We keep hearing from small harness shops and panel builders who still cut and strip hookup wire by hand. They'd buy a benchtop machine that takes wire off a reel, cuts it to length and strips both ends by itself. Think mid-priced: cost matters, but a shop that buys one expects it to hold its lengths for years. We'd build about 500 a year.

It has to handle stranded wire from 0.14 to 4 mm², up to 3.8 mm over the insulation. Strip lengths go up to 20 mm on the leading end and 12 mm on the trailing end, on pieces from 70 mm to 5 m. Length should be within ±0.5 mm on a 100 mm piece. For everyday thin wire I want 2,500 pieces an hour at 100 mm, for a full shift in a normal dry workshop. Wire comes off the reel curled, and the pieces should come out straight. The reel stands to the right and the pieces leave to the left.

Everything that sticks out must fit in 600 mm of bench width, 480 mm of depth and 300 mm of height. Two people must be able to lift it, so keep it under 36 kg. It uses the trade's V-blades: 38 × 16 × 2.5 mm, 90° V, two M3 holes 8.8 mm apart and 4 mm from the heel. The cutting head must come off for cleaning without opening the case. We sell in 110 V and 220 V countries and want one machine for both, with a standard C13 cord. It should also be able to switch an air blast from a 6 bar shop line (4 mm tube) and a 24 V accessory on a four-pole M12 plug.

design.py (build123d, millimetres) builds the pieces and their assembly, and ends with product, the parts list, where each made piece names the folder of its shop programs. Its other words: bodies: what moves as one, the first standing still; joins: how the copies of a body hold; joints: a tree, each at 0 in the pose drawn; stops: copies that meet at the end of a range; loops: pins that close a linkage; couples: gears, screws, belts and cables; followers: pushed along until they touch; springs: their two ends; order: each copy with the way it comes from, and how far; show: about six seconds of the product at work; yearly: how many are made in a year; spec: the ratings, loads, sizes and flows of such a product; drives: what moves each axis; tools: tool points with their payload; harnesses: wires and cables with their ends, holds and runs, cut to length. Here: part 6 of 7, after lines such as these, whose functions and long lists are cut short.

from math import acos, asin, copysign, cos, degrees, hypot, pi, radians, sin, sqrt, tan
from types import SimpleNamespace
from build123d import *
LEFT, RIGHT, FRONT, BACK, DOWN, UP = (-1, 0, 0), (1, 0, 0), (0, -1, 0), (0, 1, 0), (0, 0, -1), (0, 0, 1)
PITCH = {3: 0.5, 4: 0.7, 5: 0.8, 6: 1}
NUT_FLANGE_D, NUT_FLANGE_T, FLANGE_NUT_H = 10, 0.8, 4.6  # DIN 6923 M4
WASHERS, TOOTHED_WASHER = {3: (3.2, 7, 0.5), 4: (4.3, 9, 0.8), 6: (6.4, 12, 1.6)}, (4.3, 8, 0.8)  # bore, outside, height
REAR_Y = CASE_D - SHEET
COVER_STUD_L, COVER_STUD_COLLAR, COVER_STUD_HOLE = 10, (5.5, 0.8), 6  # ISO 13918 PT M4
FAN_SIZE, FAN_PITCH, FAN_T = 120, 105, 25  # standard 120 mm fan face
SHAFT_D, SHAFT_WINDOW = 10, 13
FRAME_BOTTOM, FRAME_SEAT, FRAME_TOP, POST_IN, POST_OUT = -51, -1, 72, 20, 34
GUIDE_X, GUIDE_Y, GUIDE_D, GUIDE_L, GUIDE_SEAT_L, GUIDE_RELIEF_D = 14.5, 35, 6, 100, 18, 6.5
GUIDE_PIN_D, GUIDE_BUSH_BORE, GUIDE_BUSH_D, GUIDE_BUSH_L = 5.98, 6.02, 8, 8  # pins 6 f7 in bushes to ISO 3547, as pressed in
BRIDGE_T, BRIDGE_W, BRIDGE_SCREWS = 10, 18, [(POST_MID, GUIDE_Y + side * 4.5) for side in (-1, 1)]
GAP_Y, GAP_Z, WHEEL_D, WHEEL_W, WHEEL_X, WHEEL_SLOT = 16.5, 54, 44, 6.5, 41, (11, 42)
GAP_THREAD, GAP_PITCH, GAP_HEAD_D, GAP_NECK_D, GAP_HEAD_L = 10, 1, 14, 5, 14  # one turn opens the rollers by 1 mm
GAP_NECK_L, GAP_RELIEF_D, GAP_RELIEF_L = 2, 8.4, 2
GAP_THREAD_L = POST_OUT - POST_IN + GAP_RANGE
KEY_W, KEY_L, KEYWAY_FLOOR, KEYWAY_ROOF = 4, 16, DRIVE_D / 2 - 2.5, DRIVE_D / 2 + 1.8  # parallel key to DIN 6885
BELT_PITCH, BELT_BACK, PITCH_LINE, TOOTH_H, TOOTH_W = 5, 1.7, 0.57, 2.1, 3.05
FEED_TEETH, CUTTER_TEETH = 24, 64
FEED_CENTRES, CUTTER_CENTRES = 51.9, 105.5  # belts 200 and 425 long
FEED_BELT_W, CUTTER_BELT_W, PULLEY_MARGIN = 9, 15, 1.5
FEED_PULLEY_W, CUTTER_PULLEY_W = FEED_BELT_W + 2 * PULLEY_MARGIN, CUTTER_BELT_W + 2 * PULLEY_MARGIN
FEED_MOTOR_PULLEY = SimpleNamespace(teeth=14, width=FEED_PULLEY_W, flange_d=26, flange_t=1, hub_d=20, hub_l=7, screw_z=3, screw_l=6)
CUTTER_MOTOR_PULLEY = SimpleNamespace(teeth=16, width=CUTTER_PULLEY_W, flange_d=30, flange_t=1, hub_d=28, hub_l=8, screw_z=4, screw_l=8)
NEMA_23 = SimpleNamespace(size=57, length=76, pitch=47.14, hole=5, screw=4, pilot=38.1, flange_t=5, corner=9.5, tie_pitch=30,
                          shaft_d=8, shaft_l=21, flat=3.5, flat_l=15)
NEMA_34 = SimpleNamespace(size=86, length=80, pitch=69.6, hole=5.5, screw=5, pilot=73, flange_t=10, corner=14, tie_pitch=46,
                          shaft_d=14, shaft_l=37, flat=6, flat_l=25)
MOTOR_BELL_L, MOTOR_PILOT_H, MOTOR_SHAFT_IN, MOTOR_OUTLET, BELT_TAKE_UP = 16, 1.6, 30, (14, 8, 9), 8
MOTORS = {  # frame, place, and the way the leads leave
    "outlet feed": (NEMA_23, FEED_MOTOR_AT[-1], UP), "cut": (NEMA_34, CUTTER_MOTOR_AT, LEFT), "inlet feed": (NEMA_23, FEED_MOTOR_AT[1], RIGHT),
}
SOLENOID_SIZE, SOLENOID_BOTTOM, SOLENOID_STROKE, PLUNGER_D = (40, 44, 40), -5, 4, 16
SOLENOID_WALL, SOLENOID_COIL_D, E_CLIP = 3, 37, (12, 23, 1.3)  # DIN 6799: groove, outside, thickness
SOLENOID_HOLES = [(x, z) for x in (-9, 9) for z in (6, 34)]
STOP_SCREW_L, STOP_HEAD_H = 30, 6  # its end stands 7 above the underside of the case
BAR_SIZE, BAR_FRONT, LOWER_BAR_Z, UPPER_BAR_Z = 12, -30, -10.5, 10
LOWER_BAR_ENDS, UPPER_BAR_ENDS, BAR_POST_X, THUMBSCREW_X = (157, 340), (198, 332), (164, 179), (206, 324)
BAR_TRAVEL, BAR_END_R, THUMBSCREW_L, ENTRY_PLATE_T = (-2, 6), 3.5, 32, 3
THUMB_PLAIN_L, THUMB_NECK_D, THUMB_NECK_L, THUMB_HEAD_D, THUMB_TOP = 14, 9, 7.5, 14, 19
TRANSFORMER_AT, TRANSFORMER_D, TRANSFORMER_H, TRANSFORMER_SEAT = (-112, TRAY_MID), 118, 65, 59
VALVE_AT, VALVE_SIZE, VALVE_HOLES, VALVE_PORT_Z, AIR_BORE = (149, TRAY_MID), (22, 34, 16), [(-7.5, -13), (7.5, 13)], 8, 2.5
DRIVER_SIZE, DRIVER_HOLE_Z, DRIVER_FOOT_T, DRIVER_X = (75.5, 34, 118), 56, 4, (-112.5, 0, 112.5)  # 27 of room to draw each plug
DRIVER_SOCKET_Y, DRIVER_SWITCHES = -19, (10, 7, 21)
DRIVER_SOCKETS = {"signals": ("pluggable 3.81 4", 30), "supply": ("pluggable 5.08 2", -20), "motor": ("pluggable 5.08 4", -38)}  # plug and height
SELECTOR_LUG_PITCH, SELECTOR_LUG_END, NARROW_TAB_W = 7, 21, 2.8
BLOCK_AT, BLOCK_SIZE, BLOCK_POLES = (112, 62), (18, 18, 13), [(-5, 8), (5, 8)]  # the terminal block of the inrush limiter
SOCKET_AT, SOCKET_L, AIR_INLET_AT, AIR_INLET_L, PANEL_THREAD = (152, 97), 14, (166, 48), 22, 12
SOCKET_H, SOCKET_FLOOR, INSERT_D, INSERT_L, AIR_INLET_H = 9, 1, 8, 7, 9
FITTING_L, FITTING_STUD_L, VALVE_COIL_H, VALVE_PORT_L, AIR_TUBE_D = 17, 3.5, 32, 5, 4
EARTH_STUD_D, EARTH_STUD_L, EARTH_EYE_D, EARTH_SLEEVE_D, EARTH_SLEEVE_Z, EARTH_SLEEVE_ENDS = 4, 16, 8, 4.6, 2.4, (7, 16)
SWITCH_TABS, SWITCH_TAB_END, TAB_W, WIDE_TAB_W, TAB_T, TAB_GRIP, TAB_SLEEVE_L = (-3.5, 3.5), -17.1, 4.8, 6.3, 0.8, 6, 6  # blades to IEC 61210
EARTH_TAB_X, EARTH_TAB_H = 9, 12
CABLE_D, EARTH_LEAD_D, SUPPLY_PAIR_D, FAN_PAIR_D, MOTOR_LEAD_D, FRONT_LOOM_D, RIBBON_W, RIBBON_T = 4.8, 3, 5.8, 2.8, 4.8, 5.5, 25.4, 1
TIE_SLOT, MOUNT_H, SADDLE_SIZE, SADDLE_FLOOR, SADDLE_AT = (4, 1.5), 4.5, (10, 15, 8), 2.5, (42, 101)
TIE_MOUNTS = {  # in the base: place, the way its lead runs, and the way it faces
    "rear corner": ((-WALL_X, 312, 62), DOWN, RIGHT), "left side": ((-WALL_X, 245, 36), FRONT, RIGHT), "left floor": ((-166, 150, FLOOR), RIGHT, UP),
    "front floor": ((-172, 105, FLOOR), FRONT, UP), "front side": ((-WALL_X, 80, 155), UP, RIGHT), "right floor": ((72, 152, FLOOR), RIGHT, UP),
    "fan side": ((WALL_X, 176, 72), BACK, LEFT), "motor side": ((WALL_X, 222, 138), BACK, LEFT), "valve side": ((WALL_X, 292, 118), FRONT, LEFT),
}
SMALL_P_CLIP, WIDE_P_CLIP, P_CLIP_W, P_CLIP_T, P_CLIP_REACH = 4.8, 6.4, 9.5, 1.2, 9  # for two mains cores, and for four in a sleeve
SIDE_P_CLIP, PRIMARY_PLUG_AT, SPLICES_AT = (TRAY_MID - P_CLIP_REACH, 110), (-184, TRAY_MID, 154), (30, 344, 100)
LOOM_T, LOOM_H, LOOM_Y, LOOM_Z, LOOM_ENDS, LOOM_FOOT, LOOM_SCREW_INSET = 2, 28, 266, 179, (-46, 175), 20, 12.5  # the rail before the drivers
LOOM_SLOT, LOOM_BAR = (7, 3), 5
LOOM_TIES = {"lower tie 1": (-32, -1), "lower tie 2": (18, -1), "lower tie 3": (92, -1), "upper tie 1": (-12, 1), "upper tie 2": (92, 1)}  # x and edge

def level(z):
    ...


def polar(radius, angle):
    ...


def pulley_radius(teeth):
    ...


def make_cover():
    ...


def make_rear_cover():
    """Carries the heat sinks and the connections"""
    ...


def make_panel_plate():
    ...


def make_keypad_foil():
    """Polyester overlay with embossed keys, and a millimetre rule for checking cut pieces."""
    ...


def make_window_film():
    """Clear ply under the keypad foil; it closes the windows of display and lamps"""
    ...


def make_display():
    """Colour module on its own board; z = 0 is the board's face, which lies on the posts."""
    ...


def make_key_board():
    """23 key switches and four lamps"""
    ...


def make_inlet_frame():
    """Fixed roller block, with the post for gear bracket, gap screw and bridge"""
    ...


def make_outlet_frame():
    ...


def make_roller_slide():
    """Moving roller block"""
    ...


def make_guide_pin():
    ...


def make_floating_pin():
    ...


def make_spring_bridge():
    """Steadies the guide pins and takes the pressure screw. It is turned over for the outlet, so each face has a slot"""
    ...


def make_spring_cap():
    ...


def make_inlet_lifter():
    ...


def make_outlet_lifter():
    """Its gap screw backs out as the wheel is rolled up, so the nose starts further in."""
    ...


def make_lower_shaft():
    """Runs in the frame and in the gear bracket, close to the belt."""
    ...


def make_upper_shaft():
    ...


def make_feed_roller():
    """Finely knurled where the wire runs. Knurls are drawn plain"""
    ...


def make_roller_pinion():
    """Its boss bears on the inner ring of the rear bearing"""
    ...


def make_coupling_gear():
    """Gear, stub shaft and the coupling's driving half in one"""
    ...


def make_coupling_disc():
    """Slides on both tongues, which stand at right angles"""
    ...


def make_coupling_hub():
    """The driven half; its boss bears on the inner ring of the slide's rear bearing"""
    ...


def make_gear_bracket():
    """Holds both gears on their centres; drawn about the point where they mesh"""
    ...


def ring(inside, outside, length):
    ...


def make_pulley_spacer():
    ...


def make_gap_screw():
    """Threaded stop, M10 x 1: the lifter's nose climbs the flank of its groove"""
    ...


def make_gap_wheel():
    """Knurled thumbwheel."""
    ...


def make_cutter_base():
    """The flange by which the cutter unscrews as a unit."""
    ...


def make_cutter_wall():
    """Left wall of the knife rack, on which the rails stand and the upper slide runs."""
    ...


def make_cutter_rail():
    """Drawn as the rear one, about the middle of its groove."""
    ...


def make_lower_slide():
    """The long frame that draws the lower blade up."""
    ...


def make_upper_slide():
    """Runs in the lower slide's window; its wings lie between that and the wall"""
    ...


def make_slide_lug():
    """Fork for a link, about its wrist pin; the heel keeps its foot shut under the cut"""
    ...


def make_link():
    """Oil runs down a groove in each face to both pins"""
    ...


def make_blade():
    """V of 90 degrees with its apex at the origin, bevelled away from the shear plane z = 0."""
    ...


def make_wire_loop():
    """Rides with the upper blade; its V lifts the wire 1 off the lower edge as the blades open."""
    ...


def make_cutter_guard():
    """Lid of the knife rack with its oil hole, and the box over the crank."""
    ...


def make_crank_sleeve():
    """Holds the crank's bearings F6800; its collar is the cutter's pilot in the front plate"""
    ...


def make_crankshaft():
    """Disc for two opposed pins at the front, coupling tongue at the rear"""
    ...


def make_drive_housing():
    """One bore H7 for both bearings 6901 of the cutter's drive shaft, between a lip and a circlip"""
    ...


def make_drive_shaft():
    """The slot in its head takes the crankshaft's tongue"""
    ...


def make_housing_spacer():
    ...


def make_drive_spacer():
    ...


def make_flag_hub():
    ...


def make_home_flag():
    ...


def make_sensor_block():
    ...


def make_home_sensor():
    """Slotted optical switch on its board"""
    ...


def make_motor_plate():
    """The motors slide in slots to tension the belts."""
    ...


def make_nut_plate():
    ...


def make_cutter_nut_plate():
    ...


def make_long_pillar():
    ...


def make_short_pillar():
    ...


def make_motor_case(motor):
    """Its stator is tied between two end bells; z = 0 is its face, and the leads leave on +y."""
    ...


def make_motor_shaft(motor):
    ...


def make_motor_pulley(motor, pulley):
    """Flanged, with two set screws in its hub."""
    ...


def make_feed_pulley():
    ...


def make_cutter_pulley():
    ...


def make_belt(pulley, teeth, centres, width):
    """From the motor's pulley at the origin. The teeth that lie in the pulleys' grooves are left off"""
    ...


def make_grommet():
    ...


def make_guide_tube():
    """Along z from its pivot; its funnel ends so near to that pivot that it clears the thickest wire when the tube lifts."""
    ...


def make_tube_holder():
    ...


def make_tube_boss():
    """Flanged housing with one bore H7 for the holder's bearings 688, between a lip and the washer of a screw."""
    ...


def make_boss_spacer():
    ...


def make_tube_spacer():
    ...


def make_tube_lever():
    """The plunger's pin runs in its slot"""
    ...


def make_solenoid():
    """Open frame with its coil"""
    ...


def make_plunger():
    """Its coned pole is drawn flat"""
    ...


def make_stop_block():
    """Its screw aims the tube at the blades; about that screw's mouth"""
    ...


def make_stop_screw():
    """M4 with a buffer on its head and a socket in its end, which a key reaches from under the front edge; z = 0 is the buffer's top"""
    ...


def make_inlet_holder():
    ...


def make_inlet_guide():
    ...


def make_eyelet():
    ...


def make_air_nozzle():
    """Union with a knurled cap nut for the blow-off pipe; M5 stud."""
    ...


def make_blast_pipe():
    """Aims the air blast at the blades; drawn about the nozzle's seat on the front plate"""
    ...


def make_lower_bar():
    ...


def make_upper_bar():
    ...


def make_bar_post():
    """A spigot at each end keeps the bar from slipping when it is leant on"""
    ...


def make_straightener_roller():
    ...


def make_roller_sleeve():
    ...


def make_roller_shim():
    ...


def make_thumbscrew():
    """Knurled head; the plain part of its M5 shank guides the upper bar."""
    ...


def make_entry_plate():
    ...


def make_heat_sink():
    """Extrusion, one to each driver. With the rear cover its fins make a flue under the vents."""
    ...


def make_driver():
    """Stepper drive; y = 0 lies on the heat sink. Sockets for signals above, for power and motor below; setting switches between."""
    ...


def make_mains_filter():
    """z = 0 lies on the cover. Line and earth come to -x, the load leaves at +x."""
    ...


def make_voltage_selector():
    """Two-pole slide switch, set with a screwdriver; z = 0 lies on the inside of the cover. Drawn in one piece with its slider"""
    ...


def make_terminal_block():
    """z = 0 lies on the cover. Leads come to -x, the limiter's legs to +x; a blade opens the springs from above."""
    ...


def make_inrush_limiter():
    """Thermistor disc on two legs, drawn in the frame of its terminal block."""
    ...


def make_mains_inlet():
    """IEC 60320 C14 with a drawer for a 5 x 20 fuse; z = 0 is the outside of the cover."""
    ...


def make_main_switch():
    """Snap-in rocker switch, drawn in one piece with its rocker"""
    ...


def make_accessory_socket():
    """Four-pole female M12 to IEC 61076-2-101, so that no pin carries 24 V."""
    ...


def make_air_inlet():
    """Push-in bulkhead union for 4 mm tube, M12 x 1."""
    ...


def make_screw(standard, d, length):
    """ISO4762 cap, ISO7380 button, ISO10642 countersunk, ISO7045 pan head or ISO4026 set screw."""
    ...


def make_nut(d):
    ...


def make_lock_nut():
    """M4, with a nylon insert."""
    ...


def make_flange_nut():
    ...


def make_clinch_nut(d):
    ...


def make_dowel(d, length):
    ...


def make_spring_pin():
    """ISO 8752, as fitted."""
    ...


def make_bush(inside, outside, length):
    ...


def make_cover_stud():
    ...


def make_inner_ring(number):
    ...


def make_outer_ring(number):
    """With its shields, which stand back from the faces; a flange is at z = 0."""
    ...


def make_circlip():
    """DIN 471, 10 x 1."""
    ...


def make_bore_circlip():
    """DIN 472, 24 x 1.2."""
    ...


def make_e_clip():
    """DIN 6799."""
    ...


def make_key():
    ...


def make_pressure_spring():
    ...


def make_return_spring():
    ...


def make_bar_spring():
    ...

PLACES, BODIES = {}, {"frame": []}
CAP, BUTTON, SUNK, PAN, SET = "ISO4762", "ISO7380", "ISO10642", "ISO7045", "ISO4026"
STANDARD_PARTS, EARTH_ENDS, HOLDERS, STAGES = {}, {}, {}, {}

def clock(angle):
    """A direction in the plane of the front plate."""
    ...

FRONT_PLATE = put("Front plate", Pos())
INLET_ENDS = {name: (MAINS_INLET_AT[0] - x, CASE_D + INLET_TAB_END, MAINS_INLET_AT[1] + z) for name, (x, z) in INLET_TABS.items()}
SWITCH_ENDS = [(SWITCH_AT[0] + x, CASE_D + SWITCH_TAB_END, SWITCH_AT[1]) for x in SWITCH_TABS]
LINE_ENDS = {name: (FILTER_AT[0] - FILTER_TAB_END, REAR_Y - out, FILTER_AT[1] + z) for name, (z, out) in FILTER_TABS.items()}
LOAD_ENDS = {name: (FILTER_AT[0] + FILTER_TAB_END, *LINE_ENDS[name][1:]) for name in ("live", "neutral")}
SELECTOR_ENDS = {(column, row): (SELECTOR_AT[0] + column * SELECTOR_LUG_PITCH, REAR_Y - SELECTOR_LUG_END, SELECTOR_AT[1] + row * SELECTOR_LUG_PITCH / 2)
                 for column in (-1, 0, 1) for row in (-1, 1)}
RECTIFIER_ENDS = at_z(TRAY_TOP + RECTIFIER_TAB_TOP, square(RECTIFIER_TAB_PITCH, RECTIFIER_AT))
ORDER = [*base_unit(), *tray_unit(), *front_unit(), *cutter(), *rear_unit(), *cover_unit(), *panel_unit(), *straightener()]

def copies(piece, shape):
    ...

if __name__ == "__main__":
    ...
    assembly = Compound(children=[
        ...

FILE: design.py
        *copies("Tube boss", make_tube_boss()),  # Tube boss
        *copies("Tube holder", make_tube_holder()),  # Tube holder
        *copies("Guide tube", make_guide_tube()),  # Guide tube
        *copies("Solenoid", make_solenoid()),  # Solenoid
        *copies("Plunger", make_plunger()),  # Plunger
        *copies("Return spring", make_return_spring()),  # Return spring
        *copies("Spring pin", make_spring_pin()),  # Spring pin
        *copies("E clip", make_e_clip()),  # E clip
        *copies("Stop screw", make_stop_screw()),  # Stop screw
        *copies("Tube spacer", make_tube_spacer()),  # Tube spacer
        *copies("Boss spacer", make_boss_spacer()),  # Boss spacer
        *copies("Tube lever", make_tube_lever()),  # Tube lever
        *copies("Stop block", make_stop_block()),  # Stop block
        *copies("Air nozzle", make_air_nozzle()),  # Air nozzle
        *copies("Blast pipe", make_blast_pipe()),  # Blast pipe
        *copies("Inlet frame", make_inlet_frame()),  # Inlet frame
        *copies("Roller slide", make_roller_slide()),  # Roller slide
        *copies("Inlet lifter", make_inlet_lifter()),  # Inlet lifter
        *copies("Guide bush", make_bush(GUIDE_BUSH_BORE, GUIDE_BUSH_D, GUIDE_BUSH_L)),  # Guide bush
        *copies("Guide pin", make_guide_pin()),  # Guide pin
        *copies("Floating pin", make_floating_pin()),  # Floating pin
        *copies("Gap screw", make_gap_screw()),  # Gap screw
        *copies("Gap wheel", make_gap_wheel()),  # Gap wheel
        *copies("Drag screw", make_screw(SET, 4, 12)),  # Drag screw
        *copies("Lower shaft", make_lower_shaft()),  # Lower shaft
        *copies("Roller pinion", make_roller_pinion()),  # Roller pinion
        *copies("Feed roller", make_feed_roller()),  # Feed roller
        *copies("Coupling gear", make_coupling_gear()),  # Coupling gear
        *copies("Coupling disc", make_coupling_disc()),  # Coupling disc
        *copies("Coupling hub", make_coupling_hub()),  # Coupling hub
        *copies("Gear bracket", make_gear_bracket()),  # Gear bracket
        *copies("Pulley spacer", make_pulley_spacer()),  # Pulley spacer
        *copies("Upper shaft", make_upper_shaft()),  # Upper shaft
        *copies("Pressure spring", make_pressure_spring()),  # Pressure spring
        *copies("Spring cap", make_spring_cap()),  # Spring cap
        *copies("Spring bridge", make_spring_bridge()),  # Spring bridge
        *copies("Feed pulley", make_feed_pulley()),  # Feed pulley
        *copies("Outlet frame", make_outlet_frame()),  # Outlet frame
        *copies("Outlet lifter", make_outlet_lifter()),  # Outlet lifter
        *copies("Inlet guide", make_inlet_guide()),  # Inlet guide
        *copies("Guide eyelet", make_eyelet()),  # Guide eyelet
        *copies("Inlet holder", make_inlet_holder()),  # Inlet holder
        *copies("Drive housing", make_drive_housing()),  # Drive housing
        *copies("Drive shaft", make_drive_shaft()),  # Drive shaft
        *copies("Drive spacer", make_drive_spacer()),  # Drive spacer
        *copies("Bore circlip", make_bore_circlip()),  # Bore circlip
        *copies("Housing spacer", make_housing_spacer()),  # Housing spacer
        *copies("Key", make_key()),  # Key
        *copies("Cutter pulley", make_cutter_pulley()),  # Cutter pulley
        *copies("Motor plate", make_motor_plate()),  # Motor plate
        *copies("Grommet", make_grommet()),  # Grommet
        *copies("Feed motor", make_motor_case(NEMA_23)),  # Feed motor
        *copies("Feed motor shaft", make_motor_shaft(NEMA_23)),  # Feed motor shaft
        *copies("Feed motor pulley", make_motor_pulley(NEMA_23, FEED_MOTOR_PULLEY)),  # Feed motor pulley
        *copies("Cutter motor pulley", make_motor_pulley(NEMA_34, CUTTER_MOTOR_PULLEY)),  # Cutter motor pulley
        *copies("Nut plate", make_nut_plate()),  # Nut plate
        *copies("Cutter nut plate", make_cutter_nut_plate()),  # Cutter nut plate
        *copies("Feed belt", make_belt(FEED_MOTOR_PULLEY, FEED_TEETH, FEED_CENTRES, FEED_BELT_W)),  # Feed belt
        *copies("Cutter motor", make_motor_case(NEMA_34)),  # Cutter motor
        *copies("Cutter motor shaft", make_motor_shaft(NEMA_34)),  # Cutter motor shaft
        *copies("Cutter belt", make_belt(CUTTER_MOTOR_PULLEY, CUTTER_TEETH, CUTTER_CENTRES, CUTTER_BELT_W)),  # Cutter belt
        *copies("Sensor block", make_sensor_block()),  # Sensor block
        *copies("Home sensor", make_home_sensor()),  # Home sensor
        *copies("Long pillar", make_long_pillar()),  # Long pillar
        *copies("Short pillar", make_short_pillar()),  # Short pillar
        *copies("Flag hub", make_flag_hub()),  # Flag hub
        *copies("Home flag", make_home_flag()),  # Home flag
        *copies("Cutter base", make_cutter_base()),  # Cutter base
        *copies("Crank sleeve", make_crank_sleeve()),  # Crank sleeve
        *copies("Crankshaft", make_crankshaft()),  # Crankshaft
        *copies("Lower slide", make_lower_slide()),  # Lower slide
        *copies("Slide lug", make_slide_lug()),  # Slide lug
        *copies("Link", make_link()),  # Link
        *copies("Upper slide", make_upper_slide()),  # Upper slide
        *copies("Wire loop", make_wire_loop()),  # Wire loop
        *copies("Blade", make_blade()),  # Blade
        *copies("Cutter wall", make_cutter_wall()),  # Cutter wall
        *copies("Cutter rail", make_cutter_rail()),  # Cutter rail
        *copies("Circlip", make_circlip()),  # Circlip
        *copies("Cutter guard", make_cutter_guard()),  # Cutter guard
        *copies("Cover", make_cover()),  # Cover
        *copies("Cover stud", make_cover_stud()),  # Cover stud
        *copies("Flange nut", make_flange_nut()),  # Flange nut
        *copies("Rear cover", make_rear_cover()),  # Rear cover
        *copies("Mains inlet", make_mains_inlet()),  # Mains inlet
        *copies("Main switch", make_main_switch()),  # Main switch
        *copies("Mains filter", make_mains_filter()),  # Mains filter
        *copies("Voltage selector", make_voltage_selector()),  # Voltage selector
        *copies("Terminal block", make_terminal_block()),  # Terminal block
        *copies("Inrush limiter", make_inrush_limiter()),  # Inrush limiter
        *copies("Accessory socket", make_accessory_socket()),  # Accessory socket
        *copies("Air inlet", make_air_inlet()),  # Air inlet
        *copies("Panel nut", make_nut(PANEL_THREAD)),  # Panel nut
        *copies("Heat sink", make_heat_sink()),  # Heat sink
        *copies("Driver", make_driver()),  # Driver
        *copies("Cutter driver", make_driver()),  # Cutter driver
        *copies("Panel plate", make_panel_plate()),  # Panel plate
        *copies("Window film", make_window_film()),  # Window film
        *copies("Keypad foil", make_keypad_foil()),  # Keypad foil
        *copies("Display", make_display()),  # Display
        *copies("Key board", make_key_board()),  # Key board
        *copies("Lower bar", make_lower_bar()),  # Lower bar
        *copies("Upper bar", make_upper_bar()),  # Upper bar
        *copies("Roller shim", make_roller_shim()),  # Roller shim
        *copies("Straightener roller", make_straightener_roller()),  # Straightener roller
        *copies("Roller sleeve", make_roller_sleeve()),  # Roller sleeve
        *copies("Entry plate", make_entry_plate()),  # Entry plate
        *copies("Entry eyelet", make_eyelet()),  # Entry eyelet
        *copies("Bar spring", make_bar_spring()),  # Bar spring
        *copies("Thumbscrew", make_thumbscrew()),  # Thumbscrew
        *copies("Bar post", make_bar_post()),  # Bar post
        *copies("Bearing 688 inner", make_inner_ring("688")),  # Bearing 688 inner
        *copies("Bearing 688 outer", make_outer_ring("688")),  # Bearing 688 outer
        *copies("Bearing 694 inner", make_inner_ring("694")),  # Bearing 694 inner
        *copies("Bearing 694 outer", make_outer_ring("694")),  # Bearing 694 outer
        *copies("Bearing F6800 inner", make_inner_ring("F6800")),  # Bearing F6800 inner
        *copies("Bearing F6800 outer", make_outer_ring("F6800")),  # Bearing F6800 outer
        *copies("Bearing 6901 inner", make_inner_ring("6901")),  # Bearing 6901 inner
        *copies("Bearing 6901 outer", make_outer_ring("6901")),  # Bearing 6901 outer
        *copies("Button screw M3x6", make_screw(BUTTON, 3, 6)),  # Button screw M3x6
        *copies("Button screw M3x8", make_screw(BUTTON, 3, 8)),  # Button screw M3x8
        *copies("Button screw M4x8", make_screw(BUTTON, 4, 8)),  # Button screw M4x8
        *copies("Cap screw M3x8", make_screw(CAP, 3, 8)),  # Cap screw M3x8
        *copies("Cap screw M3x12", make_screw(CAP, 3, 12)),  # Cap screw M3x12
        *copies("Cap screw M3x20", make_screw(CAP, 3, 20)),  # Cap screw M3x20
        *copies("Cap screw M3x25", make_screw(CAP, 3, 25)),  # Cap screw M3x25
        *copies("Cap screw M3x30", make_screw(CAP, 3, 30)),  # Cap screw M3x30
        *copies("Cap screw M4x6", make_screw(CAP, 4, 6)),  # Cap screw M4x6
        *copies("Cap screw M4x10", make_screw(CAP, 4, 10)),  # Cap screw M4x10
        *copies("Cap screw M4x12", make_screw(CAP, 4, 12)),  # Cap screw M4x12
        *copies("Cap screw M4x16", make_screw(CAP, 4, 16)),  # Cap screw M4x16
        *copies("Cap screw M4x20", make_screw(CAP, 4, 20)),  # Cap screw M4x20
        *copies("Cap screw M4x25", make_screw(CAP, 4, 25)),  # Cap screw M4x25
        *copies("Cap screw M4x35", make_screw(CAP, 4, 35)),  # Cap screw M4x35
        *copies("Cap screw M4x40", make_screw(CAP, 4, 40)),  # Cap screw M4x40
        *copies("Cap screw M5x8", make_screw(CAP, 5, 8)),  # Cap screw M5x8
        *copies("Cap screw M5x12", make_screw(CAP, 5, 12)),  # Cap screw M5x12
        *copies("Cap screw M5x20", make_screw(CAP, 5, 20)),  # Cap screw M5x20
        *copies("Cap screw M5x40", make_screw(CAP, 5, 40)),  # Cap screw M5x40
        *copies("Cap screw M6x70", make_screw(CAP, 6, 70)),  # Cap screw M6x70
        *copies("Clinch nut M3", make_clinch_nut(3)),  # Clinch nut M3
        *copies("Clinch nut M4", make_clinch_nut(4)),  # Clinch nut M4
        *copies("Clinch nut M5", make_clinch_nut(5)),  # Clinch nut M5
        *copies("Clinch nut M6", make_clinch_nut(6)),  # Clinch nut M6
        *copies("Countersunk screw M4x12", make_screw(SUNK, 4, 12)),  # Countersunk screw M4x12
        *copies("Countersunk screw M4x16", make_screw(SUNK, 4, 16)),  # Countersunk screw M4x16
        *copies("Dowel 3x12", make_dowel(3, 12)),  # Dowel 3x12
        *copies("Dowel 3x20", make_dowel(3, 20)),  # Dowel 3x20
        *copies("Dowel 4x10", make_dowel(4, 10)),  # Dowel 4x10
        *copies("Dowel 4x12", make_dowel(4, 12)),  # Dowel 4x12
        *copies("Dowel 5x12", make_dowel(5, 12)),  # Dowel 5x12
        *copies("Dowel 5x20", make_dowel(5, 20)),  # Dowel 5x20
        *copies("Dowel 8x24", make_dowel(8, 24)),  # Dowel 8x24
        *copies("Lock nut M4", make_lock_nut()),  # Lock nut M4
        *copies("Nut M3", make_nut(3)),  # Nut M3
        *copies("Nut M4", make_nut(4)),  # Nut M4
        *copies("Nut M6", make_nut(6)),  # Nut M6
        *copies("Pan screw M3x6", make_screw(PAN, 3, 6)),  # Pan screw M3x6
        *copies("Pan screw M3x8", make_screw(PAN, 3, 8)),  # Pan screw M3x8
        *copies("Pan screw M4x8", make_screw(PAN, 4, 8)),  # Pan screw M4x8
        *copies("Pan screw M4x10", make_screw(PAN, 4, 10)),  # Pan screw M4x10
        *copies("Pan screw M4x35", make_screw(PAN, 4, 35)),  # Pan screw M4x35
        *copies("Pan screw M5x16", make_screw(PAN, 5, 16)),  # Pan screw M5x16
        *copies("Set screw M4x5", make_screw(SET, 4, 5)),  # Set screw M4x5
        *copies("Set screw M4x6", make_screw(SET, 4, 6)),  # Set screw M4x6
        *copies("Set screw M4x10", make_screw(SET, 4, 10)),  # Set screw M4x10
        *copies("Set screw M5x8", make_screw(SET, 5, 8)),  # Set screw M5x8
        *copies("Set screw M6x25", make_screw(SET, 6, 25)),  # Set screw M6x25
        *copies("Standoff M3x8", ring(3, 4.2, 8)),  # Standoff M3x8
        *copies("Standoff M3x10", ring(3, 4.2, 10)),  # Standoff M3x10
        *copies("Washer M3", ring(*WASHERS[3])),  # Washer M3
        *copies("Washer M4", ring(*WASHERS[4])),  # Washer M4
        *copies("Washer M6", ring(*WASHERS[6])),  # Washer M6
    ])


def made(material, finish, **more):
    return {"material": material, "finish": finish, **more}


def bought(name, finish, material, grams, **more):
    return {"bought": name, "finish": finish, "material": material, "grams": grams, **more}


def thread(male, d, pitch, start, end):
    return {"male": male, "d": d, "pitch": pitch, "from": start, "to": end}


def set_screw_thread(inside, outside, z, angle=0, d=4):
    return thread(False, d, PITCH[d], (*polar(inside, angle), z), (*polar(outside, angle), z))


ALU, SHEET_STEEL, MILD, TURNING, C45 = "aluminium 6061-T6", "steel DC01", "mild steel S235", "free-cutting steel 11SMnPb30", "steel C45"
CASE_STEEL, TOUGH, NITRIDING, STAINLESS = "case-hardening steel 16MnCr5", "alloy steel 42CrMo4", "nitriding steel 31CrMoV9", "stainless steel 304"
BEARING_STEEL, ZINC, BLACK = "bearing steel 100Cr6", "zinc steel", "blackened steel"
FEED_MOTOR, CUTTER_MOTOR = "stepper motor NEMA 23 x 76, 2 N m, 3 A", "stepper motor NEMA 34 x 80, 4.5 N m, 5 A"
SOLENOID, FAN = "pull solenoid 40 x 44 x 40 with coned pole, 24 V 20 W at 50% duty, 4 mm stroke", "fan 120 x 25 with brushless motor, 24 V 4 W"
AIR_STUD = thread(True, 5, PITCH[5], (0, 0, 0), (0, 0, -FITTING_STUD_L))

MADE = {
    "Base": made(SHEET_STEEL, "#dad5d0 paint"),
    "Cover": made(SHEET_STEEL, "#f8f7f1 paint"),
    "Rear cover": made(SHEET_STEEL, "#dad5d0 paint"),
    "Front plate": made(MILD, ZINC),
    "Panel plate": made(SHEET_STEEL, ZINC),
    "Keypad foil": made("PET", "#ececfa plastic"),
    "Key board": made("FR4", "green plastic"),
    "Inlet frame": made(ALU, ALU, threads=[thread(False, GAP_THREAD, GAP_PITCH, (POST_IN, GAP_Y, GAP_Z), (POST_OUT, GAP_Y, GAP_Z))]),
    "Outlet frame": made(ALU, ALU, threads=[thread(False, GAP_THREAD, GAP_PITCH, (-POST_IN, GAP_Y, GAP_Z), (-POST_OUT, GAP_Y, GAP_Z))]),
    "Roller slide": made(ALU, ALU),
    "Spring bridge": made(ALU, ALU, threads=[thread(False, 6, PITCH[6], (0, GUIDE_Y, BRIDGE_T / 2), (0, GUIDE_Y, -BRIDGE_T / 2))]),
    "Spring cap": made(TURNING, ZINC),
    "Pressure spring": made("spring steel", BLACK),
    "Inlet lifter": made(C45, BLACK),
    "Outlet lifter": made(C45, BLACK),
    "Lower shaft": made(TOUGH, BLACK),
    "Upper shaft": made(TOUGH, BLACK),
    "Feed roller": made(CASE_STEEL, BLACK),
    "Roller pinion": made(TOUGH, BLACK),
    "Coupling gear": made(TOUGH, BLACK),
    "Coupling disc": made("acetal (POM)", "white plastic"),
    "Coupling hub": made(TURNING, BLACK),
    "Gear bracket": made(ALU, ALU),
    "Pulley spacer": made(TURNING, ZINC),
    "Gap screw": made(TOUGH, BLACK, threads=[thread(True, GAP_THREAD, GAP_PITCH, (0, 0, GAP_RELIEF_L), (0, 0, GAP_THREAD_L))]),
    "Gap wheel": made(ALU, "#e8731c paint"),
    "Lift cam": made(TOUGH, BLACK),
    "Lift knob": made("brass C360", "chrome"),
    "Inlet dial": made("PET", "#ececfa plastic"),
    "Outlet dial": made("PET", "#ececfa plastic"),
    "Cutter base": made(C45, BLACK),
    "Cutter wall": made(TOUGH, "nickel"),
    "Cutter rail": made(TOUGH, "nickel"),
    "Lower slide": made(NITRIDING, NITRIDING),
    "Upper slide": made(TOUGH, BLACK),
    "Slide lug": made(C45, BLACK),
    "Link": made("bronze CuSn12", "bronze CuSn12"),
    "Blade": made("high-speed steel M2", "high-speed steel M2"),
    "Wire loop": made(STAINLESS, STAINLESS),
    "Cutter guard": made(SHEET_STEEL, "#232326 paint"),
    "Crank sleeve": made(TURNING, BLACK),
    "Crankshaft": made(TOUGH, TOUGH),
    "Drive housing": made(ALU, ALU),
    "Drive shaft": made(TOUGH, BLACK),
    "Housing spacer": made(ALU, ALU),
    "Drive spacer": made(TURNING, ZINC),
    "Flag hub": made(ALU, ALU),
    "Home flag": made(SHEET_STEEL, BLACK),
    "Sensor block": made(ALU, ALU),
    "Motor plate": made(MILD, ZINC),
    "Long pillar": made(TURNING, ZINC),
    "Short pillar": made(TURNING, ZINC),
    "Guide tube": made(STAINLESS, STAINLESS),
    "Tube holder": made("stainless steel 303", STAINLESS),
    "Tube boss": made(ALU, ALU),
    "Boss spacer": made(ALU, ALU),
    "Tube spacer": made(TURNING, ZINC),
    "Tube lever": made(C45, BLACK),
    "Return spring": made("spring steel", BLACK),
    "Stop block": made(ALU, ALU),
    "Inlet holder": made(ALU, ALU),
    "Inlet guide": made(ALU, ALU),
    "Blast pipe": made(STAINLESS, STAINLESS),
    "Lower bar": made(ALU, ALU, threads=[thread(False, 5, PITCH[5], (x - LOWER_BAR_ENDS[0], 0, BAR_SIZE / 2), (x - LOWER_BAR_ENDS[0], 0, -BAR_SIZE / 2))
                                         for x in THUMBSCREW_X]),
    "Upper bar": made(ALU, ALU),
    "Bar post": made(TURNING, "nickel"),
    "Straightener roller": made("acetal (POM)", "white plastic"),
    "Roller sleeve": made("brass C360", "brass C360"),
    "Roller shim": made("brass C360", "brass C360"),
    "Bar spring": made("spring steel", BLACK),
    "Thumbscrew": made(TURNING, ZINC, threads=[thread(True, 5, PITCH[5], (0, 0, -THUMB_PLAIN_L), (0, 0, -THUMBSCREW_L))]),
    "Entry plate": made("aluminium 5052-H32", ALU),
    "Tray": made("galvanised steel DX51D", ZINC),
    "Power board": made("FR4", "green plastic"),
    "Control board": made("FR4", "green plastic"),
    "Heat sink": made("aluminium 6063-T6", ALU),
    "Nut plate": made(MILD, ZINC),
    "Cutter nut plate": made(MILD, ZINC),
    "Lift lever": made("brass C360", "chrome"),
    "Window film": made("PET", "clear"),
    "Guide pin": made(BEARING_STEEL, BEARING_STEEL),
    "Floating pin": made(BEARING_STEEL, BEARING_STEEL),
    "Loom rail": made("galvanised steel DX51D", ZINC),
}

BOUGHT = {
    "Foot": bought("rubber foot 30 x 20 with steel washer", "black rubber", "rubber", 15),
    "Handle": bought("recessed pull 108 x 37 for four screws M4", "#dedde2 plastic", "ABS", 20),
    "Fan": bought(FAN, "black plastic", "PBT-GF30", 125),
    "Fan rotor": bought(FAN, "black plastic", "PBT-GF30", 55),
    "Fan guard": bought("wire finger guard 120", "chrome", MILD, 32),
    "Display": bought("serial colour display 4.3 inch, 5 V 1.2 W", "#7f9be8 plastic", "glass", 120),
    "Feed motor": bought(FEED_MOTOR, "black paint", MILD, 1050),
    "Feed motor shaft": bought(FEED_MOTOR, C45, C45, 20),
    "Cutter motor": bought(CUTTER_MOTOR, "black paint", MILD, 2220),
    "Cutter motor shaft": bought(CUTTER_MOTOR, C45, C45, 80),
    **{f"{kind} motor pulley": bought(f"timing pulley HTD 5M x {belt}, {pulley.teeth} teeth, flanged, bore {motor.shaft_d}", ALU, ALU, grams,
                                      threads=[set_screw_thread(motor.shaft_d / 2, pulley.hub_d / 2, pulley.width + pulley.screw_z, angle, motor.screw)
                                               for angle in (0, -90)])
       for kind, belt, motor, pulley, grams in (("Feed", FEED_BELT_W, NEMA_23, FEED_MOTOR_PULLEY, 14),
                                                ("Cutter", CUTTER_BELT_W, NEMA_34, CUTTER_MOTOR_PULLEY, 22))},
    "Feed pulley": bought("timing pulley HTD 5M x 9, 24 teeth, bore 10", ALU, ALU, 28,
                          threads=[set_screw_thread(SHAFT_D / 2, pulley_radius(FEED_TEETH) - TOOTH_H, FEED_PULLEY_W / 2)]),
    "Cutter pulley": bought("timing pulley HTD 5M x 15, 64 teeth, bore 12 keyed, side hole 8", ALU, ALU, 360,
                            threads=[set_screw_thread(KEYWAY_ROOF, pulley_radius(CUTTER_TEETH) - TOOTH_H, CUTTER_PULLEY_W / 2)]),
    "Feed belt": bought("timing belt HTD 200-5M-9", "black rubber", "rubber CR", 7),
    "Cutter belt": bought("timing belt HTD 425-5M-15", "black rubber", "rubber CR", 25),
    "Key": bought("parallel key DIN 6885 A 4 x 4 x 16", C45, C45, 2),
    "Circlip": bought("circlip DIN 471 10 x 1", BLACK, "spring steel", 0.4, flexible=True),
    "Bore circlip": bought("circlip DIN 472 24 x 1.2", BLACK, "spring steel", 1.5, flexible=True),
    "Guide bush": bought("plain bush, PTFE lined, 6 x 8 x 8", "phosphor bronze", "phosphor bronze", 1.3),
    "Cam bush": bought("plain bush, PTFE lined, 8 x 10 x 8", "phosphor bronze", "phosphor bronze", 1.7),
    "Spring pin": bought("slotted spring pin ISO 8752 3 x 28", BLACK, "spring steel", 1),
    "E clip": {"bought": "DIN6799 12"},
    "Wave spring": bought("crest-to-crest wave spring 10 x 14, 6.6 free, 45 N as fitted", STAINLESS, "stainless spring steel 301", 0.4),
    "Drag screw": bought("set screw M4 x 12 with nylon tip", BLACK, C45, 1, threads=[thread(True, 4, PITCH[4], (0, 0, 0), (0, 0, -12))]),
    "Grommet": bought("snap-in cable grommet for a hole of 16", "black plastic", "PA6", 1),
    "Home sensor": bought("slotted optical sensor on board with lamp, 5 V 0.1 W", "black plastic", "PC", 4),
    "Solenoid": bought(SOLENOID, ZINC, MILD, 310, threads=[thread(False, 3, PITCH[3], (x, -SOLENOID_SIZE[1] / 2, z), (x, SOLENOID_WALL - SOLENOID_SIZE[1] / 2, z))
                                                           for x, z in SOLENOID_HOLES]),
    "Plunger": bought(SOLENOID, "nickel", MILD, 77),
    "Stop screw": bought("stop screw M4 x 30 with urethane buffer, end socket and locking patch", ZINC, MILD, 4,
                         threads=[thread(True, 4, PITCH[4], (0, 0, -STOP_HEAD_H), (0, 0, -STOP_HEAD_H - STOP_SCREW_L))]),
    "Guide eyelet": bought("ceramic wire eyelet 5 x 8, white", "#f3e6d2 plastic", "ceramic Al2O3", 1),
    "Entry eyelet": bought("ceramic wire eyelet 5 x 8, pink", "#d9799a plastic", "ceramic Al2O3", 1),
    "Air nozzle": bought("union M5 with cap nut for 4 mm pipe", "nickel", "brass C360", 6, threads=[AIR_STUD]),
    "Air fitting": bought("push-in fitting M5 for 4 mm tube", "nickel", "brass C360", 5, threads=[AIR_STUD]),
    "Air inlet": bought("push-in bulkhead union for 4 mm tube", "nickel", "brass C360", 20, threads=[thread(True, PANEL_THREAD, 1, (0, 0, 0), (0, 0, -19))]),
    "Air valve": bought("solenoid valve 2/2 M5, 24 V 3 W", "black plastic", ALU, 85,
                        threads=[thread(False, 5, PITCH[5], (0, side * VALVE_SIZE[1] / 2, VALVE_PORT_Z),
                                        (0, side * (VALVE_SIZE[1] / 2 - VALVE_PORT_L), VALVE_PORT_Z)) for side in (-1, 1)]),
    "Panel nut": bought("panel nut M12 x 1", "nickel", "brass C360", 2, threads=[thread(False, PANEL_THREAD, 1, (0, 0, 0), (0, 0, 3))]),
    "Accessory socket": bought("panel socket M12 female, 4 poles, 24 V", "nickel", "zinc", 8,
                               threads=[thread(True, PANEL_THREAD, 1, (0, 0, 0), (0, 0, -10)),
                                        thread(False, PANEL_THREAD, 1, (0, 0, SOCKET_H), (0, 0, SOCKET_FLOOR))]),
    "Mains inlet": bought("mains inlet IEC C14 with fuse 5 x 20 T5 A, 250 V", "black plastic", "PA6 V0", 22),
    "Main switch": {"bought": "SWITCH rocker", "finish": "black plastic"},
    "Mains filter": bought("mains interference filter 250 V 6 A", "nickel", MILD, 75),
    "Voltage selector": bought("voltage selector slide switch 110 / 220 V, two poles, 250 V 6 A", "#b5231d plastic", "PA6 V0", 7),
    "Terminal block": bought("terminal block with spring clips and two fixing ears, two poles, 400 V 16 A", "#9a9da0 plastic", "PA6 V0", 6),
    "Inrush limiter": bought("inrush limiter NTC 5D-20, 5 ohm, 250 V 7 A", "black plastic", "ceramic Al2O3", 5),
    "Cover stud": bought("weld stud ISO 13918 PT M4 x 10", MILD, MILD, 1.2,
                         threads=[thread(True, 4, PITCH[4], (0, 0, -COVER_STUD_COLLAR[1]), (0, 0, -COVER_STUD_COLLAR[1] - COVER_STUD_L))]),
    "Flange nut": bought("serrated flange nut DIN 6923 M4", ZINC, MILD, 1.4, threads=[thread(False, 4, PITCH[4], (0, 0, 0), (0, 0, FLANGE_NUT_H))]),
    "Earth stud": {"bought": f"STUD M{EARTH_STUD_D}x{EARTH_STUD_L}"},
    "Earth tag": bought("crimp ring terminal M4 for earth leads of 1.5 mm2", "nickel", "copper", 1),
    "Toothed washer": bought("serrated lock washer DIN 6798 A M4", ZINC, "spring steel", 0.2),
    "Transformer": bought("toroidal transformer 350 VA, 2 x 110 V to 26 V, with thermal fuse", "#d8cfae plastic", "copper", 3300),
    "Transformer pad": bought("rubber mounting disc 100 x 1.5 for toroids", "black rubber", "rubber CR", 15),
    "Rectifier": bought("bridge rectifier KBPC2504, 25 A", ALU, ALU, 30),
    "Earth tab": bought("angled earth tab 6.3 x 0.8 with eye M4, tinned", "nickel", "brass C360", 1),
    "Tie mount": bought("self-adhesive cable tie mount 19 x 19", "white plastic", "PA6", 1),
    "Tie saddle": bought("cable tie saddle 15 x 10 for a screw M3", "white plastic", "PA6", 0.7),
    "Cable clip": bought("self-adhesive cable clip 19 x 19 for a cable of 5", "white plastic", "PA6", 1),
    "Ribbon clip": bought("self-adhesive flat cable clip for 20 ways", "white plastic", "PA6", 1.5),
    "P clip": bought("nylon P clip 6.4 for a screw M3", "white plastic", "PA6 V0", 0.6),
    "Small P clip": bought("nylon P clip 4.8 for a screw M3", "white plastic", "PA6 V0", 0.5),
    "Hose grommet": bought("push-in rubber grommet, bore 4, for a hole of 8 in a plate of 5", "black rubber", "rubber CR", 0.7),
    "Driver": bought("stepper driver 20 to 50 V, 3 A rms, 4.2 A peak", "#26282b plastic", ALU, 290),
    "Cutter driver": bought("stepper driver 20 to 80 V, 5 A rms, 7 A peak", "#26282b plastic", ALU, 290),
}

# ---------------------------------------------------------------- harnesses

MAINS_AMPS, SECONDARY_AMPS, SIGNAL_AMPS = 2.6, 10, 0.015  # the mains current is that at 110 V
AMPS = {"control": 1.4, "solenoid": 0.83, "valve": 0.13, "fan": 0.17, "socket": 0.1, "display": 0.24, "sensor": 0.02}
AXES = {  # the motor's leads and phase current, the driver's supply current, and its connectors on power board and control board
    "outlet feed": SimpleNamespace(motor="Feed motor-2", driver="Driver-1", leads="AWG20", phase=3, supply=1.5, power="J2", control="J3"),
    "cut": SimpleNamespace(motor="Cutter motor-1", driver="Cutter driver-1", leads="AWG18", phase=5, supply=2, power="J3", control="J4"),
    "inlet feed": SimpleNamespace(motor="Feed motor-1", driver="Driver-2", leads="AWG20", phase=3, supply=1.5, power="J4", control="J5"),
}
PHASES = {"A+": "black", "A-": "green", "B+": "red", "B-": "blue"}
PRIMARIES = {"L limited": "brown", "primary A end": "grey", "primary B start": "violet", "N filtered": "blue"}  # pins 1 to 4 of their plug
# the ribbon between control board and key board, core by core
RIBBON = ["+5V", "+5V", *[f"COL{k}" for k in range(7)], *[f"ROW{k}" for k in range(4)], *[f"LAMP{k}" for k in range(4)], "STOP", "GND", "GND"]
OUTLETS = {  # where the leads leave the units that come with them, each in its unit's own frame
    "primaries": Plane((-TRANSFORMER_D / 2, 0, 25), BACK, clock(135)),
    "secondary": Plane((*polar(TRANSFORMER_D / 3, -35), TRANSFORMER_H), (*polar(1, 55), 0), UP),
    "valve": level(VALVE_SIZE[2] + VALVE_COIL_H), "solenoid": Plane((0, SOLENOID_SIZE[1] / 2, 5), RIGHT, BACK),
    "fan": Plane((FAN_SIZE / 2, 0, 2 - FAN_T), BACK, RIGHT), "socket": Plane((0, 0, -SOCKET_L), RIGHT, DOWN),
}


def harness(name, when, ends, runs, **more):
    return {"name": name, "after": STAGES[when], "ends": ends, "runs": runs, **more}


def pin_to_pin(first, second, cores):
    """A core is its net, its size and colour, and its amps."""
    return [[net, f"{first}.{pin}", f"{second}.{pin}", *rest] for pin, (net, *rest) in enumerate(cores, 1)]


def lead(name, when, ends, way, cores, cover=None, **more):
    """One run between two ends."""
    first, second = ends
    run = [first, *way, second]
    return harness(name, when, ends, [{"via": run, "cover": cover} if cover else run], wires=pin_to_pin(first, second, cores), **more)


def pair(load, size, back, colours=("red", "black")):
    """24 V to a load, and the net by which it comes back."""
    return [(net, f"{size} {colour}", AMPS[load]) for net, colour in zip(("+24V", back), colours)]

def signal_cable(first, second, cores):
    return {"kind": "4x0.25 grey cable", "d": CABLE_D, "from": first, "to": second,
            "cores": [[net, str(pin), str(pin), colour, amps] for pin, (net, colour, amps) in enumerate(cores, 1)]}


def terminal(copy, by, at, out, **more):
    return {"on": copy, "by": by, "at": tuple(at), "out": tuple(out), **more}


def terminal_on(copy, by, mouth, **more):
    """Its mouth is a plane in the piece's own frame."""
    piece, number = copy.rsplit("-", 1)
    mouth = Plane(PLACES[piece][int(number) - 1] * mouth.location)
    return terminal(copy, by, mouth.origin, mouth.z_dir, row=tuple(mouth.x_dir), **more)


def spade(copy, width, tip, way):
    """A straight receptacle, pushed over the tip of a blade that points this way."""
    return terminal(copy, f"spade {width}", Vector(tip) - Vector(way) * TAB_GRIP, way)


def flag_terminal(copy, tip, out):
    """An angled receptacle on a blade that points to the front, where the transformer leaves no room for a straight one."""
    return terminal(copy, f"flag {TAB_W}", Vector(tip) + Vector(BACK) * (TAB_GRIP / 2), out)


def side_by_side(first, second):
    """Two receptacles at the end of one branch."""
    return {**first, "at": tuple((Vector(first["at"]) + Vector(second["at"])) / 2), "row": UP, "pins": {"1": first["at"], "2": second["at"]}}


def header(board, ref, **more):
    return {"board": f"{board} board-1", "ref": ref, "keyed": f"label {board.upper()} {ref}; the board has {ref} printed beside the socket", **more}


def driver_plug(axis, which):
    """Screw terminals; each core has a ferrule."""
    plug, z = DRIVER_SOCKETS[which]
    return terminal_on(AXES[axis].driver, plug, Plane((DRIVER_SIZE[0] / 2, DRIVER_SOCKET_Y, z), DOWN, RIGHT), exit=FRONT)


def held(how, name, aside, height, **more):
    copy, seat = HOLDERS[name]
    return {how: copy, "at": tuple(seat.from_local_coords((0, aside, height))), "along": tuple(seat.x_dir), **more}


def clamped(d, *names):
    return {name: held("by", name, P_CLIP_REACH, d / 2 + P_CLIP_T) for name in names}


def tied(d, *names, **more):
    return {name: held("tie", name, 0, MOUNT_H + d / 2, **more) for name in names}


def on_rail(d, *names):
    """Each tie goes through a slot of the loom rail and round its edge."""
    return {name: {"tie": "Loom rail-1", "at": (x, LOOM_Y - d / 2, LOOM_Z + edge * (LOOM_H - LOOM_BAR) / 2), "along": RIGHT}
            for name, (x, edge) in LOOM_TIES.items() if name in names}


def mains_wiring():
    """Cores and sleeves for 105 C, one core to each fully insulated receptacle. A latched plug pair, with its sockets on the live side, parts
    the rear cover from the transformer."""
    def core(colour):
        return f"0.75 mm2 {colour}", MAINS_AMPS

    def inline(out, mate, **more):
        return terminal("Base-1", "Mini-Fit 2x2", PRIMARY_PLUG_AT, out, row=BACK, mates=mate, **more)

    when, (live, a_end, b_start, neutral), selector, line_filter = "rear cover aside", PRIMARIES, "Voltage selector-1", "Mains filter-1"
    limiter_out, limiter_in = (terminal("Terminal block-1", "ferrule", (BLOCK_AT[0] - BLOCK_SIZE[0] / 2, REAR_Y - out, BLOCK_AT[1] + z), LEFT)
                               for z, out in BLOCK_POLES)
    line = harness(
        "Mains in", when,
        {"inlet": side_by_side(*[flag_terminal("Mains inlet-1", INLET_ENDS[pole], RIGHT) for pole in ("live", "neutral")]),
         "switch": flag_terminal("Main switch-1", SWITCH_ENDS[0], DOWN), "filter N": spade(line_filter, WIDE_TAB_W, LINE_ENDS["neutral"], LEFT)},
        [["inlet", 50, (-133, 325, 62), "inlet clip", 35, "switch"], ["inlet clip", 80, (-78, 341, 50), "filter N"]], holds=clamped(SMALL_P_CLIP, "inlet clip"),
        wires=[["L", "inlet.1", "switch.1", *core("brown")], ["N", "inlet.2", "filter N.1", *core("blue")]])
    # live and neutral each branch in a crimped splice under two shrink sleeves
    load = harness(
        "Mains to transformer", when,
        {"limiter": limiter_out, "filter N": spade(line_filter, WIDE_TAB_W, LOAD_ENDS["neutral"], RIGHT),
         "splices": {"by": "splice", "at": SPLICES_AT, "along": LEFT, "row": UP, "pitch": 4},
         **{name: side_by_side(*[spade(selector, NARROW_TAB_W, SELECTOR_ENDS[column, row], FRONT) for row in (-1, 1)])
            for name, column in (("selector 110 V", 1), ("selector poles", 0))},
         "plug": inline(UP, "Primaries.plug", after=STAGES["rear cover in"])},
        [["limiter", 31, "limiter clip"], ["filter N", 44, "limiter clip"],
         {"via": ["limiter clip", 63, (62, 343, 98), "splices", 48, "right clip", 72, "left clip",
                  110, (-158, 343, 102), "corner clip", 148, (-175, 300, 198), "plug"], "cover": "sleeve"},
         ["right clip", 62, (-32, 328, 96), (-40, 311, 90), "selector 110 V"],
         ["left clip", 66, (-76, 328, 96), (-65, 311, 90), "selector poles"]],
        holds=clamped(SMALL_P_CLIP, "limiter clip") | clamped(WIDE_P_CLIP, "right clip", "left clip", "corner clip"),
        wires=[[net, first, second, *core(PRIMARIES[net])] for net, first, second in (
            (live, "limiter.1", "splices.1"), (live, "splices.1", "selector 110 V.1"), (live, "splices.1", "plug.1"),
            (a_end, "selector poles.2", "plug.2"), (b_start, "selector poles.1", "plug.3"),
            (neutral, "filter N.1", "splices.2"), (neutral, "splices.2", "selector 110 V.2"), (neutral, "splices.2", "plug.4"))])
    bridge = {f"selector 220 V {name}": terminal(selector, "solder", Vector(SELECTOR_ENDS[-1, row]) + (-2 * TAB_T, 2, row * NARROW_TAB_W / 2),
                                                 (0, 0, -row)) for name, row in (("low", -1), ("high", 1))}
    return [line, load,
            lead("Switch link", when, {"switch": flag_terminal("Main switch-1", SWITCH_ENDS[1], UP),
                                       "filter L": spade(line_filter, WIDE_TAB_W, LINE_ENDS["live"], LEFT)},
                 [54, (-64, 328, 78)], [("L switched", *core("brown"))]),
            lead("Limiter link", when, {"filter L": spade(line_filter, WIDE_TAB_W, LOAD_ENDS["live"], RIGHT), "limiter": limiter_in},
                 [54, (77, 329, 71)], [("L filtered", *core("brown"))]),
            lead("Series link", when, bridge, [7.8], [("series", *core("black"))]),
            lead("Primaries", "tray in", {"transformer": terminal_on("Transformer-1", "lead", OUTLETS["primaries"]),
                                          "plug": inline(DOWN, "Mains to transformer.plug")},
                 [52, "side clip", 34], [(net, *core(colour)) for net, colour in PRIMARIES.items()], "sleeve", holds=clamped(WIDE_P_CLIP, "side clip"))]


def earth_wiring():
    """From the inlet to each part of the case, to the tray, and to the mechanism, which takes the wire's static."""
    def bond(name, when, ends, *way):
        return lead(f"Earth {name}", when, ends, way, [("PE", "1.5 mm2 green-yellow")], holds=tied(EARTH_LEAD_D, *filter(TIE_MOUNTS.get, way)))

    tags, tip = EARTH_ENDS, (PLACES["Earth tab"][0] * Pos(EARTH_TAB_X - TAB_T / 2, 0, EARTH_TAB_H)).position
    return [bond("inlet", "rear cover aside", {"inlet": flag_terminal("Mains inlet-1", INLET_ENDS["earth"], RIGHT), "rear stud": tags["inlet"]},
                 37, (-135, 326, 76)),
            bond("filter", "rear cover bonded", {"rear stud": tags["filter"], "filter": spade("Mains filter-1", WIDE_TAB_W, LINE_ENDS["earth"], LEFT)}, 64),
            # its loop lets the rear cover stand 100 off, and is the last to be strained
            bond("rear cover", "base", {"rear stud": tags["rear cover"], "base stud": tags["base to rear cover"]},
                 185, (-155, 328, 93), (-168, 316, 125), (-180, 306, 140), (-185, 308, 105), "rear corner", 82, "left side", 110, (-183, 175, 30), "left floor", 98),
            # a locking receptacle, pushed on while the cover is held above the case
            bond("cover", "base", {"base stud": tags["base to cover"], "cover tab": spade("Earth tab-1", WIDE_TAB_W, tip, BACK)},
                 120, (-120, 128, 27), "front floor", 148, "front side", 150, (-182, 96, 195), (-170, 84, 213), (-169, 58, 202)),
            bond("tray", "front unit in", {"tray stud": tags["tray"], "base stud": tags["base to tray"]}, 105, (-120, 162, 34)),
            bond("motor plate", "front unit in", {"motor plate": tags["motor plate"], "base stud": tags["base to motor plate"]}, 70, (-26, 134, 32), (-38, 120, 34))]


def tray_wiring():
    """From the transformer to the boards, and the air valve."""
    first_ac, plus, minus, second_ac = (spade("Rectifier-1", WIDE_TAB_W, tab, UP) for tab in RECTIFIER_ENDS)
    when, winding = "tray aside", terminal_on("Transformer-1", "lead", OUTLETS["secondary"], pitch=8)
    return [harness("Secondary", when, {"transformer": winding, "rectifier AC1": first_ac, "rectifier AC2": second_ac},
                    [["transformer", 95, (-68, 210, 120), "rectifier AC1"], ["transformer", 100, (-55, 222, 122), "rectifier AC2"]],
                    wires=[[f"AC{k}", f"transformer.{k}", f"rectifier AC{k}.1", "2.5 mm2 yellow", SECONDARY_AMPS] for k in (1, 2)]),
            harness("Rectifier", when, {"rectifier plus": plus, "rectifier minus": minus, "power J1": header("Power", "J1")},
                    [["rectifier plus", 80, (-42, 226, 94), "power J1"], ["rectifier minus", 80, (-26, 212, 94), "power J1"]],
                    wires=[["VIN", "rectifier plus.1", "power J1.2", "AWG16 silicone red", SECONDARY_AMPS],
                           ["GND", "rectifier minus.1", "power J1.1", "AWG16 silicone black", SECONDARY_AMPS]]),
            lead("Control supply", when, {"power J5": header("Power", "J5"), "control J1": header("Control", "J1")},
                 [55, (41, 279, 86)], pair("control", "AWG20", "GND", ("orange", "black"))),
            lead("Air valve", when, {"valve": terminal_on("Air valve-1", "lead", OUTLETS["valve"]), "control J10": header("Control", "J10")},
                 [110, (142, 228, 102), (112, 207, 90)], pair("valve", "AWG22", "VALVE_OUT", ("red", "white")), "twisted")]


def drive_wiring():
    """Supply and motor each have a plug of their own on the driver. The motors' leads have slack for the take-up of their belts."""
    supply_ways = {"outlet feed": [123, (-9, 240, 105), (-15, 254, 148), "lower tie 1", 58, (-60, 259, 160)],
                   "cut": [121, (6, 242, 110), (4, 256, 152), "lower tie 2", 46, (38, 260, 159)],
                   "inlet feed": [142, (40, 250, 100), (60, 260, 124), (72, 260, 156), "lower tie 3", 82, (120, 262, 168), (147, 259, 160)]}
    motor_ways = {"outlet feed": [140, (-108, 200, 144), (-78, 245, 140)], "cut": [128, (14, 202, 156), (32, 240, 143)],
                  "inlet feed": [98, (175, 190, 102), "motor side", 76, (172, 252, 143)]}
    when, leads = "rear cover in", []
    for k, (axis, parts) in enumerate(AXES.items()):
        motor, title = MOTORS[axis][0], axis.capitalize()
        outlet = Plane((0, (motor.size + MOTOR_OUTLET[1]) / 2, MOTOR_BELL_L / 2 - motor.length), RIGHT, BACK)
        leads += [lead(f"{title} supply", when, {f"power {parts.power}": header("Power", parts.power), "driver": driver_plug(axis, "supply")},
                       supply_ways[axis], [("+35V", "AWG16 red", parts.supply), ("GND", "AWG16 black", parts.supply)], "twisted",
                       holds=on_rail(SUPPLY_PAIR_D, *supply_ways[axis])),
                  lead(f"{title} motor", when, {"motor": terminal_on(parts.motor, "lead", outlet), "driver": driver_plug(axis, "motor")},
                       motor_ways[axis], [(f"M{k} {phase}", f"{parts.leads} {colour}", parts.phase) for phase, colour in PHASES.items()], "sleeve",
                       holds=tied(MOTOR_LEAD_D, *filter(TIE_MOUNTS.get, motor_ways[axis])))]
    return leads
